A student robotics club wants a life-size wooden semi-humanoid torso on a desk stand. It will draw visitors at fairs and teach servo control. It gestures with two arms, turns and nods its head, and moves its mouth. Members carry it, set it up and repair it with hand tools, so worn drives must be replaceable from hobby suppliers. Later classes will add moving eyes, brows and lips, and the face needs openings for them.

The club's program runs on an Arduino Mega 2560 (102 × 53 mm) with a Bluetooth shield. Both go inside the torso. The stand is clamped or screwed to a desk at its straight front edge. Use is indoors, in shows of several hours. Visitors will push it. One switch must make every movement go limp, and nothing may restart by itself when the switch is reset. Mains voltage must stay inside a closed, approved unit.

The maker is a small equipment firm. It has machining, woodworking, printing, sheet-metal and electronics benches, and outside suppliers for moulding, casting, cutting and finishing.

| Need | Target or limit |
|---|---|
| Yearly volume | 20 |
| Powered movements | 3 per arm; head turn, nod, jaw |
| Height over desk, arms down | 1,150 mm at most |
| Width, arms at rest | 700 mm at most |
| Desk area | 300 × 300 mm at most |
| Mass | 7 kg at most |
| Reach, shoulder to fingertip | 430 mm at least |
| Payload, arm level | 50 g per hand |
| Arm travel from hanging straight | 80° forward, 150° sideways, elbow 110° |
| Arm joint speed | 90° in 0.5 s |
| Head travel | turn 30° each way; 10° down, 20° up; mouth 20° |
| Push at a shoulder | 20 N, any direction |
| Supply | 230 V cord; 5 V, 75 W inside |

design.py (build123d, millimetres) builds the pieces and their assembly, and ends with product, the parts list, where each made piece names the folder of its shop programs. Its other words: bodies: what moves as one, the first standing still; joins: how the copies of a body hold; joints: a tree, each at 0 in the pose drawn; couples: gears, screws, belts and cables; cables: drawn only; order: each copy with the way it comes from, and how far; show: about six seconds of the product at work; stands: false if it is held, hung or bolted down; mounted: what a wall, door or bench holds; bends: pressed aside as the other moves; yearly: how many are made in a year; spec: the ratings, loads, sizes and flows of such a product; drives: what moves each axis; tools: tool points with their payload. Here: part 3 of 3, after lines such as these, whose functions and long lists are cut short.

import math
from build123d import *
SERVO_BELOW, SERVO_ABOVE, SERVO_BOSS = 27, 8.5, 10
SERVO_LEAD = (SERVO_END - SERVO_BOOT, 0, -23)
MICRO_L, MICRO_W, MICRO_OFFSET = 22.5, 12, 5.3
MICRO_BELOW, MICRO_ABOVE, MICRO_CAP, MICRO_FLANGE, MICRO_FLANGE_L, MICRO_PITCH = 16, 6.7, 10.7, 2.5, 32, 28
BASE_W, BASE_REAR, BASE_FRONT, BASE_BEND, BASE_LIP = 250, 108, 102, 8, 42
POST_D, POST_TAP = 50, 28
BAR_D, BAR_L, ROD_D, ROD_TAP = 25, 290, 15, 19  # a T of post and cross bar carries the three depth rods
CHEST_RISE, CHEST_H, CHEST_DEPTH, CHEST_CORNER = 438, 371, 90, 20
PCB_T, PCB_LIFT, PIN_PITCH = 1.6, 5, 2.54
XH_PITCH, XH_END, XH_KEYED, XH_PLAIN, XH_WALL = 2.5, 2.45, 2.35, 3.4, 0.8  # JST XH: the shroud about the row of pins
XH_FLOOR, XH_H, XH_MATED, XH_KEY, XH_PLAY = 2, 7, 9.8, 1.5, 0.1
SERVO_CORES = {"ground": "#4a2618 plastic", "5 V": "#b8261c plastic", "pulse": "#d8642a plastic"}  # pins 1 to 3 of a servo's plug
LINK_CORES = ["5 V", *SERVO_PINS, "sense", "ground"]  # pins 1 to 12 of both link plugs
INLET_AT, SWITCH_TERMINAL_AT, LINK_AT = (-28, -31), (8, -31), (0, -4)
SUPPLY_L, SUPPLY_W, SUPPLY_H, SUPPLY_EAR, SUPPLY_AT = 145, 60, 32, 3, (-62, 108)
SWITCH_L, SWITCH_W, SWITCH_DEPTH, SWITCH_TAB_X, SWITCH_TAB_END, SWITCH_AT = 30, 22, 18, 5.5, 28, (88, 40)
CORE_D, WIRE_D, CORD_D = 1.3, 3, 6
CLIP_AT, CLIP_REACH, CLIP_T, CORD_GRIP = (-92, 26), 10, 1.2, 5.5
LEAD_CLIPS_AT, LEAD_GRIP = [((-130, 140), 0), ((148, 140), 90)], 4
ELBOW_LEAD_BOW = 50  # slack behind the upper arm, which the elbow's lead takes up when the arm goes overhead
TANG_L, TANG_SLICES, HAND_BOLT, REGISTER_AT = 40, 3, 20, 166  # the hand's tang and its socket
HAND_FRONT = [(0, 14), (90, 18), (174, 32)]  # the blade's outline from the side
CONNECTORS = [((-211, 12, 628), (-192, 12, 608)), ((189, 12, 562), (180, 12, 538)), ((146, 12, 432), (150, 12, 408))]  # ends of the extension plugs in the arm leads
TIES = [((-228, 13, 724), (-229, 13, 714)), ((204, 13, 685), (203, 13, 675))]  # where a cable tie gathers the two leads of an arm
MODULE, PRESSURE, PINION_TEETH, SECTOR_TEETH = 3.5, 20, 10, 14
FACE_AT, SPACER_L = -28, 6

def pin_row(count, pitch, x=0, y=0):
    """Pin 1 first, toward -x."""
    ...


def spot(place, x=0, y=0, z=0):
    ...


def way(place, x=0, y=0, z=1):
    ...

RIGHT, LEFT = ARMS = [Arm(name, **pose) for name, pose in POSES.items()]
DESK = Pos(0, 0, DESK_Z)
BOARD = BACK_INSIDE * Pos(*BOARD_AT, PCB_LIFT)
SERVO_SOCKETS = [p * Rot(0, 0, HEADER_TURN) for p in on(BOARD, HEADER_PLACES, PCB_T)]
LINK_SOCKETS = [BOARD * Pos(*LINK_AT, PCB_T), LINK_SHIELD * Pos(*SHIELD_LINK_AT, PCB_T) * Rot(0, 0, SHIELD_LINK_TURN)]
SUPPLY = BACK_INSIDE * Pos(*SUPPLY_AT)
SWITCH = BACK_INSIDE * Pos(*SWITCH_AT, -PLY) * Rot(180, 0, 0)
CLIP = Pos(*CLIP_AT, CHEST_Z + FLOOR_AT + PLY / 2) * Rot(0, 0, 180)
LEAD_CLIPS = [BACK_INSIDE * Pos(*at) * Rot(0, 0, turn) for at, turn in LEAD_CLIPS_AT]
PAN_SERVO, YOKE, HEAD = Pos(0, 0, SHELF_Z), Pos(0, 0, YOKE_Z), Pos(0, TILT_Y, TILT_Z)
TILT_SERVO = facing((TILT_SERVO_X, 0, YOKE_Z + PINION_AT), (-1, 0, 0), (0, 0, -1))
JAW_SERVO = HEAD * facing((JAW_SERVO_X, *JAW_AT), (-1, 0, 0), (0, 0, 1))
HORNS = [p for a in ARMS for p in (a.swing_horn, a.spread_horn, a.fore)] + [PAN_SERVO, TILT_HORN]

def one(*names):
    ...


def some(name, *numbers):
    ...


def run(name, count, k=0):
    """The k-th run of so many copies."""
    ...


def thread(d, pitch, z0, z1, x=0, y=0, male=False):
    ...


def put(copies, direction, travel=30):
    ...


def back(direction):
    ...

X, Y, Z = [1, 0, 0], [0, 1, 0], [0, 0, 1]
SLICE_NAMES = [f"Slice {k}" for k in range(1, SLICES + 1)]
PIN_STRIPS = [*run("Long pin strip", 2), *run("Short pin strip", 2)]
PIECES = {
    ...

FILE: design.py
    "Bluetooth shield": {"bought": "Bluetooth shield for Arduino 5 V 0.3 W", "finish": "black plastic", "material": "FR4", "grams": 20},
    "Supply": {"bought": "sealed class II power supply 230 V to 5 V 15 A, 145 x 60 x 32, fused and current-limited, with fixed mains cord", "finish": "white plastic", "material": "PC V0", "grams": 350},
    "Stop switch": {"bought": "snap-in rocker switch 30 x 22, 20 A at 12 V DC", "finish": "red plastic", "material": "PA6", "grams": 12},
    "Servo header": {"bought": "JST B3B-XH-A keyed header, 3 brass pins in a nylon shroud, 3 A", "finish": "white plastic", "material": "brass C260", "grams": 0.3},
    "Servo plug": {"bought": "JST XHP-3 keyed crimp plug, 3 pins, 3 A", "finish": "white plastic", "material": "PA6", "grams": 0.3},
    "Lead connector": {"bought": "JR servo plug and keyed extension socket, 3 pins, 3 A", "finish": "#8c2430 plastic", "material": "PA6", "grams": 1},
    "Link header": {"bought": "JST B12B-XH-A keyed header, 12 brass pins in a nylon shroud, 3 A", "finish": "white plastic", "material": "brass C260", "grams": 1},
    "Link plug": {"bought": "JST XHP-12 keyed crimp plug, 12 pins, 3 A", "finish": "white plastic", "material": "PA6", "grams": 1.1},
    "Long pin strip": {"bought": "pin header 1x8, 2.54 pitch, 3 A", "finish": "black plastic", "material": "brass C260", "grams": 0.5},
    "Short pin strip": {"bought": "pin header 1x6, 2.54 pitch, 3 A", "finish": "black plastic", "material": "brass C260", "grams": 0.4},
    "Lead tie": {"bought": "nylon cable tie 2.5 mm", "finish": "white plastic", "material": "PA6", "grams": 0.1},
    "Lead clip": {"bought": "nylon P-clip 4 mm, cable clamp", "finish": "white plastic", "material": "PA6", "grams": 0.5},
    "Cord clip": {"bought": "nylon P-clip 5.5 mm, cord grip", "finish": "white plastic", "material": "PA6", "grams": 0.6},
    "Board spacer": {"bought": "nylon spacer 3.2 x 6 x 5", "finish": "white plastic", "material": "PA6", "grams": 0.1},
    "Jaw pin": {"bought": "brass sleeve 3.2 x 4 x 6", "finish": "brass", "material": "brass C260", "grams": 0.2},
    "Jaw servo screw": {"bought": "ISO7045 M2x8", "finish": "blackened steel"},
    "Face spacer": {"bought": "brass hexagon spacer M3 x 6 + 6, male-female", "finish": "brass", "material": "brass C360", "grams": 1,
                    "threads": [thread(3, 0.5, 0, -6, male=True), thread(3, 0.5, SPACER_L, SPACER_L - 4.5)]},
    "Post screw": {"bought": "DIN 963 M12x30 slotted countersunk screw", "finish": "zinc steel", "material": "bolt steel 23MnB4", "grams": 29, "threads": [thread(12, 1.75, -6, -30, male=True)]},
    "Hand bolt": {"bought": "DIN 7985 M3x45 pan head screw", "finish": "zinc steel", "material": "cold-heading steel C10C", "grams": 2.5, "threads": [thread(3, 0.5, 0, -45, male=True)]},
    "Hand washer": {"bought": "DIN 9021 M3 wide washer", "finish": "zinc steel", "material": "steel DC01", "grams": 0.35},
    "Hand strip": {"bought": "polyethylene foam strip 12 x 4", "finish": "black plastic", "material": "PE foam", "grams": 0.7},
    "Hand pad": {"bought": "polyethylene foam pad, 4 mm, cut to the hand's outline", "finish": "black plastic", "material": "PE foam", "grams": 1.3},
    "Rod screw": {"bought": "ISO4762 M4x20", "finish": "blackened steel"},
    "Bar screw": {"bought": "ISO4762 M4x20", "finish": "blackened steel"},
    "Cross screw": {"bought": "DIN 7985 M4x50 pan head screw, threaded to the head", "finish": "blackened steel", "material": "cold-heading steel C10C", "grams": 4.8,
                    "threads": [thread(4, 0.7, 0, -POST_D, male=True)]},
    "Rod washer": {"bought": "DIN 9021 M4 wide washer", "finish": "blackened steel", "material": "steel DC01", "grams": 0.8},
    "Centre screw": {"bought": "ISO7045 M3x6", "finish": "blackened steel"},
    **{name: {"bought": size} for size, names in {
        "ISO7045 M2x6": ["Jaw centre screw"], "ISO7045 M2x12": ["Controller screw"], "ISO7045 M3x6": ["Horn screw", "Face screw"], "ISO7045 M3x8": ["Idler screw"],
        "ISO7045 M3x10": ["Yoke screw", "Supply screw", "Clip screw", "Link screw", "Pivot screw"], "ISO2338 6x20": ["Post dowel"],
        "ISO7045 M4x10": ["Servo screw"], "ISO7045 M4x14": ["Cradle screw"], "ISO7045 M6x60": ["Forearm bolt"], "ISO7380 M3x8": ["Pinion screw"],
        "ISO7045 M3x14": ["Board screw"], "ISO7045 M2x8": ["Jaw horn screw"], "DIN6799 5": ["Tilt rod clip"], "STANDOFF M3x3": ["Idler nut"],
        "ISO4032 M2": ["Controller nut", "Jaw horn nut", "Jaw servo nut"], "ISO4032 M3": ["Supply nut", "Board nut", "Clip nut", "Pinion nut", "Face nut"], "ISO4032 M4": ["Servo nut"],
        "ISO10511 M3": ["Hand nut"], "ISO7040 M6": ["Forearm nut"]}.items() for name in names},
}
PIECES["Post"]["threads"] = [thread(12, 1.75, 0, POST_TAP)]
PIECES["Depth rod"]["threads"] = [thread(4, 0.7, 0, ROD_TAP), thread(4, 0.7, CHEST_DEPTH, CHEST_DEPTH - ROD_TAP),
                                  {"male": False, "d": 4, "pitch": 0.7, "from": [-ROD_D / 2, 0, CHEST_DEPTH / 2], "to": [ROD_D / 2, 0, CHEST_DEPTH / 2]}]


def output(k):
    """Shaft, horn and centre screw of standard servo k: 1 to 6 in the arms, 7 pan, 8 tilt."""
    return [f"Arm servo shaft-{k}" if k < 7 else f"Neck servo shaft-{k - 6}", f"Horn-{k}" if k < 8 else "Tilt horn-1", f"Centre screw-{k}"]


def servo(k):
    return [f"Arm servo-{k}" if k < 7 else f"Neck servo-{k - 6}", output(k)[0]]


def horn_steps(k):
    return [put([copy], way(HORNS[k - 1]), 15) for copy in output(k)[1:]]


def servo_steps(k, direction, screws, nuts):
    return [put(servo(k), direction, 40), put(screws, direction, 15), put(nuts, back(direction), 35)]


def from_the_side(nuts, place):
    """Square nuts slide along the end of a servo's case, between its flange and its lead."""
    return {"put": nuts, "path": [way(place, z=-6), way(place, y=40, z=0)]}


def glued(first, *others):
    return [[first, other, "glue"] for other in others]


def arm_bodies(i, arm):
    def own(*names):
        return [f"{name}-{i + 1}" for name in names]

    return {
        f"{arm.name} shoulder": [*own("U-bracket", "Idler bearing outer"), *output(3 * i + 1), *output(3 * i + 2), *run("Horn screw", 8, i)],
        f"{arm.name} upper arm": [*own("Upper arm", "Upper arm backing", "Cradle", "Idler nut", "Idler screw", "Idler bearing inner"), *some("Arm servo", 3 * i + 2, 3 * i + 3),
                                  *run("Cradle screw", 2, i), *run("Cradle nut", 2, i), *run("Servo screw", 2, 4 + i), *run("Servo nut", 2, i)],
        f"{arm.name} forearm": [*own("Forearm bolt", "Forearm nut", "Forearm dowel", "Hand bolt", "Hand nut", "Tang nut", "Hand strip", "Hand pad"), *output(3 * i + 3),
                                *[copy for name in ("Link screw", "Slice toe", "Wrist dowel") for copy in run(name, 4, i)],
                                *[copy for name in ("Forearm link", "Middle slice", *SLICE_NAMES, "Register pin", "Hand frame", "Hand skin", "Hand washer") for copy in run(name, 2, i)]],
    }


def forearm_halves(i):
    """The front and the rear half of a forearm: its slices from the middle outward, link, toes and register pin."""
    return [([f"{name}-{k + 1}" for name in ("Middle slice", *SLICE_NAMES)], f"Forearm link-{k + 1}", run("Slice toe", 2, k), f"Register pin-{k + 1}") for k in (2 * i, 2 * i + 1)]


def arm_joins(i):
    halves = forearm_halves(i)
    stack = halves[0][0][::-1] + halves[1][0]
    return [*[[a, b, "glue"] for a, b in zip(stack, stack[1:])], [*run("Forearm link", 2, i), "glue"],
            *[join for layers, link, toes, pin in halves for join in (*glued(layers[1], link, *toes), *glued(layers[TANG_SLICES + 2], pin))],
            *glued(halves[1][0][TANG_SLICES], f"Forearm dowel-{i + 1}", *run("Wrist dowel", 4, i)),
            [*run("Hand frame", 2, i), "glue"], *[[*pair, "glue"] for pair in zip(run("Hand frame", 2, i), run("Hand skin", 2, i))], *glued(f"Upper arm-{i + 1}", f"Upper arm backing-{i + 1}"),
            [f"Tang nut-{i + 1}", run("Hand frame", 2, i)[ARMS[i].side < 0], "press"],
            *glued(run("Hand skin", 2, i)[ARMS[i].side < 0], f"Hand strip-{i + 1}", f"Hand pad-{i + 1}"),
            [f"Idler bearing outer-{i + 1}", f"U-bracket-{i + 1}", "press"], [f"Idler nut-{i + 1}", f"Cradle-{i + 1}", "press"]]


def arm_joints(arm, swing, spread):
    """Positive is forward for the swing and outward for spread and elbow; each servo has 180 degrees, and the program keeps the arms off the chest."""
    outward = way(arm.upper, z=arm.side)
    return [
        {"name": f"{arm.name} swing", "type": "hinge", "on": "frame", "moves": f"{arm.name} shoulder", "at": spot(arm.swing_horn, z=SERVO_BOSS), "axis": back(X), "range": swing},
        {"name": f"{arm.name} spread", "type": "hinge", "on": f"{arm.name} shoulder", "moves": f"{arm.name} upper arm", "at": spot(arm.upper, z=SERVO_BOSS), "axis": outward, "range": spread},
        {"name": f"{arm.name} elbow", "type": "hinge", "on": f"{arm.name} upper arm", "moves": f"{arm.name} forearm", "at": spot(arm.fore, z=SERVO_BOSS), "axis": outward, "range": [-20, 160]},
    ]

def arm_steps(i, arm):
    def own(*names):
        return [f"{name}-{i + 1}" for name in names]

    out, ahead, down, across = way(arm.swing_horn), way(arm.upper), way(arm.fore, 1, 0, 0), way(arm.hand)
    outer, inner = way(arm.bolt_head), way(arm.bolt_nut)
    (fronts, front_link, front_toes, front_pin), (rears, rear_link, rear_toes, rear_pin) = forearm_halves(i)
    washers, lid = run("Hand washer", 2, i), TANG_SLICES + 2
    return [
        {"group": f"{arm.name} bracket", "steps": [{"put": own("U-bracket")}, put(own("Idler bearing outer", "Idler bearing inner"), back(ahead), 10)]},
        *horn_steps(3 * i + 1), put([f"@{arm.name} bracket"], out), put(run("Horn screw", 4, 2 * i), out, 15),
        {"group": f"{arm.name} cradle", "steps": [{"put": own("Cradle")}, put(own("Idler nut"), ahead, 10)]},
        {"group": f"{arm.name} upper arm", "steps": [
            {"put": own("Upper arm")}, put(own("Upper arm backing"), back(ahead), 10), put([f"@{arm.name} cradle"], back(ahead), 40),
            put(servo(3 * i + 2), ahead, 40), put(run("Cradle screw", 2, i), ahead, 15), from_the_side(run("Cradle nut", 2, i), arm.upper),
            *servo_steps(3 * i + 3, ahead, run("Servo screw", 2, 4 + i), run("Servo nut", 2, i)),
            *horn_steps(3 * i + 2), *horn_steps(3 * i + 3)]},
        put([f"@{arm.name} upper arm"], out, 60), put(run("Horn screw", 4, 2 * i + 1), ahead, 15), put(own("Idler screw"), back(ahead), 15),
        {"group": f"{arm.name} hand", "steps": [
            {"put": [f"Hand skin-{2 * i + 2}"]}, *[put([copy], across, 10) for copy in (*run("Hand frame", 2, i)[::-1], f"Hand skin-{2 * i + 1}")], put(own("Tang nut"), inner, 10),
            put(own("Hand strip"), inner, 20), put(own("Hand pad"), inner, 10)]},
        {"group": f"{arm.name} forearm", "steps": [
            {"put": [rears[TANG_SLICES]]}, put([*own("Forearm dowel"), *run("Wrist dowel", 4, i)], ahead, 15),
            *[put([copy], ahead, 40) for copy in (*rears[TANG_SLICES - 1::-1], rear_link, *rear_toes, fronts[0], front_link, *front_toes, *fronts[1:lid], front_pin, *fronts[lid:])],
            *[put([copy], back(ahead), 15) for copy in (rears[lid - 1], rear_pin, *rears[lid:])],
            put(own("Forearm bolt"), ahead, 65), put(own("Forearm nut"), back(ahead), 15), put([f"@{arm.name} hand"], down, 50),
            put(washers[:1], outer, 10), put(own("Hand bolt"), outer, 50), put(washers[1:], inner, 15), put(own("Hand nut"), inner, 15)]},
        put([f"@{arm.name} forearm"], ahead, 60), put(run("Link screw", 4, i), ahead, 15),
    ]


# Front and back are glued to all cross plates in one go, and the rods' screws clamp them. Plugs, fuses, boards and servos are reached through the open sides.
CHEST_STEPS = [
    {"put": one("Base")}, put(one("Base pad"), Z), put(run("Post dowel", 2), Z), put(one("Post"), Z), put(one("Post screw"), back(Z), 40),
    {"group": "shelf", "steps": [{"put": one("Neck shelf")}, *servo_steps(7, Z, run("Servo screw", 2, 8), run("Servo nut", 2, 2))]},
    *[{"group": f"{arm.name} shoulder plate", "steps": [
        {"put": [f"Shoulder plate-{i + 1}"]}, put(servo(3 * i + 1), way(arm.swing_servo), 40), put(run("Servo screw", 4, i), way(arm.swing_servo), 15),
        from_the_side(run("Swing servo nut", 4, i), arm.swing_servo)]} for i, arm in enumerate(ARMS)],
    {"group": "floor", "steps": [{"put": one("Chest floor")}, put(one("Cord clip"), Z), put(one("Clip screw"), Z), put(one("Clip nut"), back(Z))]},
    {"group": "board", "steps": [{"put": one("Power board")}, put([*run("Servo header", 9), "Link header-1"], back(Y), 10)]},
    put(["@floor"], Z, 230), put(one("Cross bar"), X, 200), put(run("Depth rod", 3), Y, 100), put(["Bar screw-1"], back(X)), put(["Bar screw-2"], X), put(one("Cross screw"), X, 55),
    {"group": "link shield", "steps": [{"put": one("Link shield")}, put(PIN_STRIPS, back(Y), 10), put(["Link header-2"], Y, 10)]},
    {"group": "back", "steps": [
        {"put": one("Back plate")}, put(one("Stop switch"), Y), put(one("Supply"), back(Y)), put(run("Supply screw", 2), back(Y)), put(run("Supply nut", 2), Y),
        put(run("Board spacer", 4, 1), back(Y)), put(["@board"], back(Y)), put(run("Board screw", 4), back(Y)), put(run("Board nut", 4), Y),
        put([*run("Servo plug", 9), "Link plug-1"], back(Y), 15),
        put(run("Lead clip", 2), back(Y)), put(some("Clip screw", 2, 3), back(Y)), put(some("Clip nut", 2, 3), Y),
        put(["@shelf"], back(Y)), *[put([f"@{arm.name} shoulder plate"], back(Y)) for arm in ARMS], put(run("Deck", 2), back(Y))]},
    put(["@back"], Y, 110), put(run("Rod washer", 3, 1), Y), put(run("Rod screw", 3, 1), Y),
    {"group": "front", "steps": [
        {"put": one("Front plate")}, put(run("Controller screw", 4), back(Y)), put(run("Board spacer", 4), Y), put(one("Controller"), Y), put(run("Controller nut", 4), Y),
        put(one("Bluetooth shield"), Y), put(["@link shield"], Y), put(["Link plug-2"], Y, 15), put(one("Collar"), back(Y))]},
    put(["@front"], back(Y), 60), put(run("Rod washer", 3), back(Y)), put(run("Rod screw", 3), back(Y)),
]
HEAD_STEPS = [
    *horn_steps(7), put(one("Yoke disc"), Z), put(one("Yoke floor"), Z), put(run("Yoke screw", 4), Z),
    {"group": "right cheek", "steps": [{"put": one("Right cheek")}, put(servo(8), X, 40), put(run("Servo screw", 4, 3), back(X), 15), from_the_side(run("Tilt servo nut", 4), TILT_SERVO)]},
    put(["@right cheek"], back(X), 50), put(one("Left cheek"), X), put(one("Yoke tie"), Y), put(one("Yoke bridge"), Z),
    {"group": "jaw", "steps": [
        {"put": one("Left jaw arm")}, put(one("Jaw horn"), back(X)), put(run("Jaw horn screw", 2), X), put(run("Jaw horn nut", 2), back(X)),
        *[put([copy], back(X)) for copy in one("Jaw tie", "Right jaw arm", "Jaw pin")], {"put": one("Inner chin"), "path": [[0, 0, 9], [0, -30, 0]]}, put(one("Chin"), back(Y))]},
    # Without its two pivot screws the jaw frame comes out of the glued head, and parts at the centre screw to free the servo.
    {"group": "jaw frame", "steps": [
        {"put": one("Left pivot plate")}, put(one("Jaw servo", "Jaw servo shaft"), back(X)), put(run("Jaw servo screw", 2), X), put(run("Jaw servo nut", 2), back(X)),
        put(["@jaw"], back(X)), put(one("Jaw centre screw"), back(X), 10), put(one("Pivot tie"), back(X)), put(one("Right pivot plate"), back(X)), put(run("Pivot nut", 2), X, 10)]},
    {"group": "skull", "steps": [{"put": ["Skull side-1"]}, put(one("Skull floor"), X), put(one("Eye plate"), X), put(["Skull side-2"], X), put(one("Skull rib"), Z, 70), put(one("Skull rear"), Y)]},
    {"group": "head", "steps": [
        {"put": one("Inner face")}, put(run("Face spacer", 6), back(Y)), put(run("Face nut", 6), Y), put(one("Tilt sector"), Y), put(["@skull"], Y),
        {"put": ["@jaw frame"], "path": [[0, 6, 0], [0, 0, -80]]}, put(run("Pivot screw", 2), back(Y)),
        put(one("Nose"), back(Y)), put(one("Outer face"), back(Y), 40), put(run("Face screw", 6), back(Y))]},
    put(["@head"], back(Y), 120), put(one("Tilt rod"), back(X), 100),
    {"put": run("Tilt rod clip", 2), "path": [[0, 7, 7], [0, 0, 9], [0, 26, 0], [0, 0, -8], [0, 60, 0]]},
    {"group": "pinion", "steps": [{"put": one("Tilt horn")}, put(one("Pinion"), X), put(run("Pinion screw", 4), X), put(run("Pinion nut", 4), back(X))]},
    put(["@pinion"], back(X)), put(["Centre screw-8"], back(X)),
]


def cable(d, finish, *runs, beside=0):
    """Each run is a body and the places that it carries. A core of a flat lead lies beside their line, in the plane of each place, and fans out to its pin at the plug."""
    carried = [(body, place) for body, *places in runs for place in places]
    line = [place.position for _, place in carried]
    through, across = [], Vector()
    for k, (body, place) in reversed(list(enumerate(carried))):
        head = (line[min(k + 1, len(line) - 1)] - line[max(k - 1, 0)]).normalized()
        if beside:
            square = head.cross(place.z_axis.direction).normalized()
            across = -square if square.dot(across) < 0 else square
        through.insert(0, [body, list(line[k] + across * beside * (d if k < len(line) - 1 else XH_PITCH)), list(head)])
    return {"d": d, "finish": finish, "through": through}


def spots(place, *points, turn=(0, 0, 0)):
    return [place * Location(point, turn) for point in points]


def hanging(*points):
    """Places of a cable that hangs free and flat to the front, with heights over the desk."""
    return spots(DESK, *points, turn=(90, 0, 0))


def lead_out(place, *then):
    """Where a standard servo's lead leaves its case, and the places after it in that servo's frame."""
    x, y, z = SERVO_LEAD
    return spots(place, SERVO_LEAD, (x - 4, y, z), *then)


def lead_in(k):
    """The way over the fuses and down into plug k, counted from the robot's right; the lead's -1 side is that of pin 1."""
    return spots(SERVO_SOCKETS[k], *[(-up, 0, XH_MATED + off) for up, off in ((30, 22), (9, 18), (1.5, 10), (0, 4), (0, 0))], turn=(-90, 0, 0))


def servo_lead(k, *runs):
    """Ground, 5 V and pulse, side by side."""
    return [cable(CORE_D, finish, *runs, ("frame", *lead_in(k)), beside=pin - 1) for pin, finish in enumerate(SERVO_CORES.values())]


def past_post(height):
    return hanging((-45, -22, height), (0, -33, height), (30, -27, height))


def spread_lead(arm):
    s = -arm.side
    return (f"{arm.name} upper arm", *lead_out(arm.upper, (-23, 8 * s, -22), (-20, 21 * s, -21), (-6, 27 * s, -21)))


def elbow_lead(arm, off, length):
    """It runs up the inner side of the upper arm, so far off its middle, and bows out to the rear."""
    run_up = [(-22, 0.3, 0.05), (-20, 0.8, 0.25), (-6, 1, 0.7), (20, 1, 1), (length - 14, 1, 0.75), (length, 1.1, 0.25)]  # along the arm, and shares of off and of the bow
    return (f"{arm.name} upper arm", *lead_out(arm.elbow_servo, *[(x, y * off * arm.side, SERVO_LEAD[2] - z * ELBOW_LEAD_BOW) for x, y, z in run_up]))


def clipped(k, layer):
    """Through lead clip k, where the two leads of an arm lie one on the other."""
    return spots(LEAD_CLIPS[k], *[(x, CLIP_REACH, LEAD_GRIP / 2 + CLIP_T + layer * CORE_D / 2) for x in (-9, -4.5, 4.5, 9)])


def tied(k, layer):
    """Through the tie of arm k."""
    return hanging(*[(x, y + layer * CORE_D / 2, z) for x, y, z in TIES[k]])


def link_wire(k):
    """Core k of the link, which joins the same pin of both plugs."""
    x, up = pin_row(len(LINK_CORES), XH_PITCH)[k][0], (len(LINK_CORES) / 2 - k) * CORE_D
    return cable(CORE_D, {"5 V": "red plastic", "ground": "black plastic"}.get(LINK_CORES[k], "grey plastic"), (
        "frame", *spots(LINK_SOCKETS[0], (x, 0, XH_MATED), (x, 0, XH_MATED + 10)),
        *hanging((52, -12, 548 + up), (26, -25, 548 + up), (0, -29, 548 + up), (-20, -23, 548 + up), (-34, -6, 548 + up)),
        *spots(LINK_SOCKETS[1], (0.8 * x, -11, XH_MATED + 10), (x, -1.5, XH_MATED + 6), (x, 0, XH_MATED))))


def terminal(at, pole, *then):
    """The mouth of a screw terminal on the power board, and the points after it in the board's frame."""
    x, y = at[0] + pole * PIN_PITCH, at[1] - 5.3
    return spots(BOARD, (x, y, PCB_T + 5), (x, y - 5, PCB_T + 5), *[(x + dx, y + dy, z) for dx, dy, z in then])


# Rails: the mains cord feeds the sealed supply (230 V, 0.8 A, no earth needed), whose 5 V, 15 A reach terminal J1 (24 A) of the power board by 2.5 mm2 wires.
# With all nine servos stalled the load is 6 x 1.8 + 2 x 1 + 0.65 + 0.2 = 13.7 A; with both arms level and loaded it is about 2.5 A.
# VCTRL, 4.7 V behind the resettable 1 A fuse F10, diode D2 and its own capacitor: controller and Bluetooth shield (0.2 A), by the link from J2 to the link shield.
# VSERVO, behind the 20 A stop switch: all nine servos, which it cuts together. Each has a 2 A blade fuse (F1 to F9) for its 3 A plugs and its 0.34 mm2 lead.
# The link's sense core takes half of VSERVO to input A2. When that falls, the program stops all pulses, so the servos stay limp when the switch is closed again,
# until the phone starts them, one after the other.
# Each servo holds its own driver and potentiometer, and has one three-core lead, crimped into a keyed plug, to a header of the power board; the link brings the pulses:
# pins 4, 5, 6 right swing, spread, elbow (J5, J4, J3); pins 7, 8, 9 left swing, spread, elbow (J9, J10, J11); pins 10, 11, 12 pan, tilt, jaw (J7, J6, J8). There are no brakes.
# The loops of the arm leads hang free as far as their clips and follow the arms; their points stand on the frame
# The mains cord runs on over the desk's edge to its wall plug; it ends at the height of the lip
CABLES = [
    *servo_lead(0, elbow_lead(RIGHT, 16, 58), ("frame", *tied(0, 1), *hanging((-232, 16, 680), (-230, 17, 640), (-217, 16, 603), (-193, 14, 571), (-168, 16, 566), (-153, 35, 579)),
                                                 *clipped(0, -1), *hanging((-104, 26, 590), (-84, -4, 590)), *past_post(590))),
    *servo_lead(1, spread_lead(RIGHT), ("frame", *tied(0, -1), *hanging((-232, 12, 667), (-222, 12, 641), *CONNECTORS[0], (-172, 14, 597), (-154, 34, 590)),
                                          *clipped(0, 1), *hanging((-105, 24, 594), (-85, -6, 594)), *past_post(594))),
    *servo_lead(2, ("frame", *lead_out(RIGHT.swing_servo), *hanging((-148, -24, 755), (-125, -24, 700), (-85, -22, 630)), *past_post(598))),
    *servo_lead(3, ("yoke", *lead_out(TILT_SERVO, (-19, -6, -22), (-12, -14, -18), (10, -14, -14), (30, -16, -8), (42, -28, 4))),
               ("frame", *hanging((-46, 37, 859), (-52, 35, 842), (-52, 28, 805), (-52, 12, 760), (-50, -12, 700), (-52, -22, 630)), *past_post(602)[1:])),
    *servo_lead(4, ("frame", *lead_out(PAN_SERVO), *hanging((-28, -4, 805), (-35, -14, 740), (-38, -24, 680), (-30, -32, 630)), *past_post(606)[1:])),
    *servo_lead(5, ("head", *spots(JAW_SERVO, (MICRO_OFFSET - MICRO_L / 2, 0, -13), (-11, 0, -13))),
               ("frame", *hanging((50, -31, 850), (52, -28, 810), (52, -22, 740), (56, -34, 660),
                                  (57, -39, 590), (61, -38, 571), (69, -35, 565), (76, -30, 574), (79, -24, 598), (84, -10, 606)))),  # a loop in the chest gives it slack for pan and tilt
    *servo_lead(6, ("frame", *lead_out(LEFT.swing_servo), *hanging((148, -24, 755), (125, -24, 700), (98, -22, 630)))),
    *servo_lead(7, spread_lead(LEFT), ("frame", *hanging((215, 10, 720)), *tied(1, -1), *hanging((205, 10, 655), (195, 12, 612), (192, 12, 575), *CONNECTORS[1], (170, 14, 521), (142, 18, 480),
                                                        (142, 14, 452), *CONNECTORS[2], (144, 6, 394), (133, 2, 406), (126, 0, 440), (126, 20, 490), (136, 39, 540)),
                                         *clipped(1, -1), *hanging((131, 28, 606), (115, 10, 610)))),
    *servo_lead(8, elbow_lead(LEFT, 22, 52), ("frame", *hanging((222, 16, 731), (207, 15, 710)), *tied(1, 1), *hanging((196, 17, 645), (185, 18, 587), (163, 16, 560), (146, 31, 555)),
                                                *clipped(1, 1), *hanging((134, 26, 601), (124, 11, 603)))),
    *[cable(WIRE_D, finish, ("frame", *terminal(INLET_AT, pole, (-8, -15 - 2 * pole, 6), (-24, -18 - 2 * pole, 6)), *hanging((0, 35, 505 - 2 * pole), (-18 - 2 * pole, 36, 535), (-24 - 2 * pole, 36, 610)),
                             *spots(SUPPLY, *[(x, SUPPLY_L / 2 + y, SUPPLY_H / 2) for x, y in ((30 - 2 * pole, 14 - pole), (15, 22 - 2 * pole), (2 + 3 * pole, 10), (3 * pole, 0))])))
      for pole, finish in ((-1, "red plastic"), (1, "black plastic"))],
    *[cable(WIRE_D, "red plastic", ("frame", *terminal(SWITCH_TERMINAL_AT, pole, (0, -14, 14)),
                                    *spots(SWITCH, *[(SWITCH_TAB_X * pole, y, -SWITCH_TAB_END - z) for y, z in ((-18, 10), (-9, 18), (-1, 10), (0, 0))])))
      for pole in (-1, 1)],
    *[link_wire(k) for k in range(len(LINK_CORES))],
    cable(CORD_D, "#ddd8c4 plastic", ("frame", *spots(SUPPLY, (0, -SUPPLY_L / 2, SUPPLY_H / 2), (-1, -SUPPLY_L / 2 - 6, SUPPLY_H / 2 + 1)), *hanging((-71, 22, 458)),
                                      *spots(CLIP, *[(x, CLIP_REACH, CORD_GRIP / 2 + CLIP_T) for x in (-6, 6)]),
                                      *hanging((-121, 16, 446), (-143, 14, 393), (-163, 8, 304), (-166, -25, 213), (-179, -80, 121), (-199, -119, 41), (-198, -126, CORD_D - BASE_LIP)))),
]

product = {
    "name": "Plywood semi-humanoid torso",
    "yearly": 20,
    "pieces": PIECES,
    "bodies": {
        "frame": one("Base"),
        **arm_bodies(0, RIGHT), **arm_bodies(1, LEFT),
        "yoke": [*one("Yoke disc", "Yoke floor", "Right cheek", "Left cheek", "Yoke tie", "Yoke bridge"), *output(7), "Neck servo-2", *run("Yoke screw", 4),
                 *run("Servo screw", 4, 3), *run("Tilt servo nut", 4)],
        "pinion": [*one("Pinion"), *output(8), *run("Pinion screw", 4), *run("Pinion nut", 4)],
        "head": [*one("Inner face", "Outer face", "Nose", "Skull floor", "Eye plate", "Skull rib", "Skull rear", "Right pivot plate", "Left pivot plate", "Pivot tie", "Tilt sector",
                      "Tilt rod", "Jaw servo"), *run("Skull side", 2), *run("Tilt rod clip", 2), *run("Jaw servo screw", 2), *run("Jaw servo nut", 2), *run("Pivot screw", 2), *run("Pivot nut", 2),
                 *run("Face spacer", 6), *run("Face screw", 6), *run("Face nut", 6)],
        "jaw": [*one("Left jaw arm", "Right jaw arm", "Jaw tie", "Chin", "Inner chin", "Jaw pin", "Jaw horn", "Jaw centre screw", "Jaw servo shaft"),
                *run("Jaw horn screw", 2), *run("Jaw horn nut", 2)],
    },
    "joins": [  # screws in horns, servo shafts, idlers and plain nuts also get threadlocker, which no join names
        *glued("Base-1", "Base pad-1"), *glued("Front plate-1", "Collar-1"),
        *[join for panel in one("Back plate", "Front plate") for join in glued(panel, *one("Neck shelf", "Chest floor"), *run("Shoulder plate", 2), *run("Deck", 2))],
        *[[*pair, "glue"] for pair in zip(run("Shoulder plate", 2), run("Deck", 2))],
        ["Stop switch-1", "Back plate-1", "snap"], *[[pin, "Base-1", "press"] for pin in run("Post dowel", 2)],
        *[[header, "Power board-1", "solder"] for header in (*run("Servo header", 9), "Link header-1")],
        *[[header, "Link shield-1", "solder"] for header in (*PIN_STRIPS, "Link header-2")],
        # A plug is held by its spring contacts and pulls off by hand
        ["Bluetooth shield-1", "Controller-1", "press"], *[[strip, "Bluetooth shield-1", "press"] for strip in PIN_STRIPS],
        *[[plug, header, "press"] for plug, header in zip(run("Servo plug", 9) + run("Link plug", 2), run("Servo header", 9) + run("Link header", 2))],
        *arm_joins(0), *arm_joins(1),
        *[join for cheek_copy in one("Right cheek", "Left cheek") for join in glued(cheek_copy, *one("Yoke disc", "Yoke floor", "Yoke tie", "Yoke bridge"))],
        *glued("Inner face-1", *one("Nose", "Tilt sector"), *run("Skull side", 2)),
        *[join for skull_copy in run("Skull side", 2) for join in glued(skull_copy, *one("Skull floor", "Eye plate", "Skull rear"))],
        *glued("Skull rib-1", *one("Skull rear", "Skull floor")), *glued("Pivot tie-1", "Right pivot plate-1"),
        # The tilt rod is free to turn in the head too, and is counted with it
        *[[clip, "Tilt rod-1", "snap"] for clip in run("Tilt rod clip", 2)],
        *[join for arm_copy in one("Right jaw arm", "Left jaw arm") for join in glued(arm_copy, *one("Jaw tie", "Chin", "Inner chin"))],
        *glued("Jaw pin-1", "Right jaw arm-1"),
    ],
    "joints": [
        *arm_joints(RIGHT, [-85, 95], [-30, 150]), *arm_joints(LEFT, [-90, 90], [-45, 135]),
        {"name": "pan", "type": "hinge", "on": "frame", "moves": "yoke", "at": spot(PAN_SERVO, z=SERVO_BOSS), "axis": Z, "range": [-40, 35]},
        {"name": "tilt", "type": "hinge", "on": "yoke", "moves": "head", "at": spot(HEAD), "axis": X, "range": [-25, 12]},
        {"name": "tilt pinion", "type": "hinge", "on": "yoke", "moves": "pinion", "at": spot(TILT_SERVO, z=SERVO_BOSS), "axis": X},
        {"name": "jaw", "type": "hinge", "on": "head", "moves": "jaw", "at": spot(JAW_SERVO, z=MICRO_CAP), "axis": X, "range": [0, 25]},
    ],
    "bends": [["Collar-1", copy] for copy in one("Right jaw arm", "Left jaw arm", "Chin")],  # the open jaw pushes the cloth's free top edge aside, and it doesn't spring back
    "couples": [{"follows": "tilt pinion", "drive": "tilt", "ratio": -SECTOR_TEETH / PINION_TEETH, "between": ["Pinion-1", "Tilt sector-1"]}],
    "drives": [  # peak is the servo's stall torque, and rated a third of it
        *[{"joint": f"{arm.name} {axis}", "by": servo(3 * i + k + 1), "rated": 0.62, "peak": 1.86, "speed": 300, "brake": False}
          for i, arm in enumerate(ARMS) for k, axis in enumerate(("swing", "spread", "elbow"))],
        {"joint": "pan", "by": servo(7), "rated": 0.18, "peak": 0.54, "speed": 300, "brake": False},
        {"joint": "tilt", "by": servo(8), "rated": 0.23, "peak": 0.68, "speed": 214, "brake": False},
        {"joint": "jaw", "by": one("Jaw servo", "Jaw servo shaft"), "rated": 0.04, "peak": 0.13, "speed": 500, "brake": False},
    ],
    "tools": [{"on": f"Hand frame-{2 * i + 1}", "at": spot(arm.hand, HAND_FRONT[-1][0]), "payload_kg": 0.05} for i, arm in enumerate(ARMS)],
    "cables": CABLES,
    "order": [*CHEST_STEPS, *HEAD_STEPS, *arm_steps(0, RIGHT), *arm_steps(1, LEFT), put([*run("Lead connector", 3), *run("Lead tie", 2)], back(Y))],
    "show": [
        {"move": {"right spread": 55, "right elbow": 120, "left swing": 50, "pan": -30, "tilt": -18}, "seconds": 1.4},
        {"move": {"right elbow": 75, "jaw": 25, "left elbow": 30}, "seconds": 0.6},
        {"move": {"right elbow": 125, "jaw": 0, "left spread": 20}, "seconds": 0.6},
        {"move": {"right swing": 80, "right spread": 0, "right elbow": 10, "left swing": 0, "left spread": 50, "left elbow": 110, "pan": 30, "tilt": 12}, "seconds": 1.4},
        {"move": {"jaw": 25, "left elbow": 70}, "seconds": 0.5},
        {"move": {"jaw": 0, "tilt": 0, "left elbow": 110}, "seconds": 0.5},
        {"move": {"right swing": 0, "right elbow": 0, "left spread": 0, "left elbow": 0, "pan": 0}, "seconds": 1.3},
    ],
    "stands": False, "mounted": one("Base"),  # clamped or screwed to a desk
    "spec": {"grams": 5200, "volts": 5, "watts": 75},
}
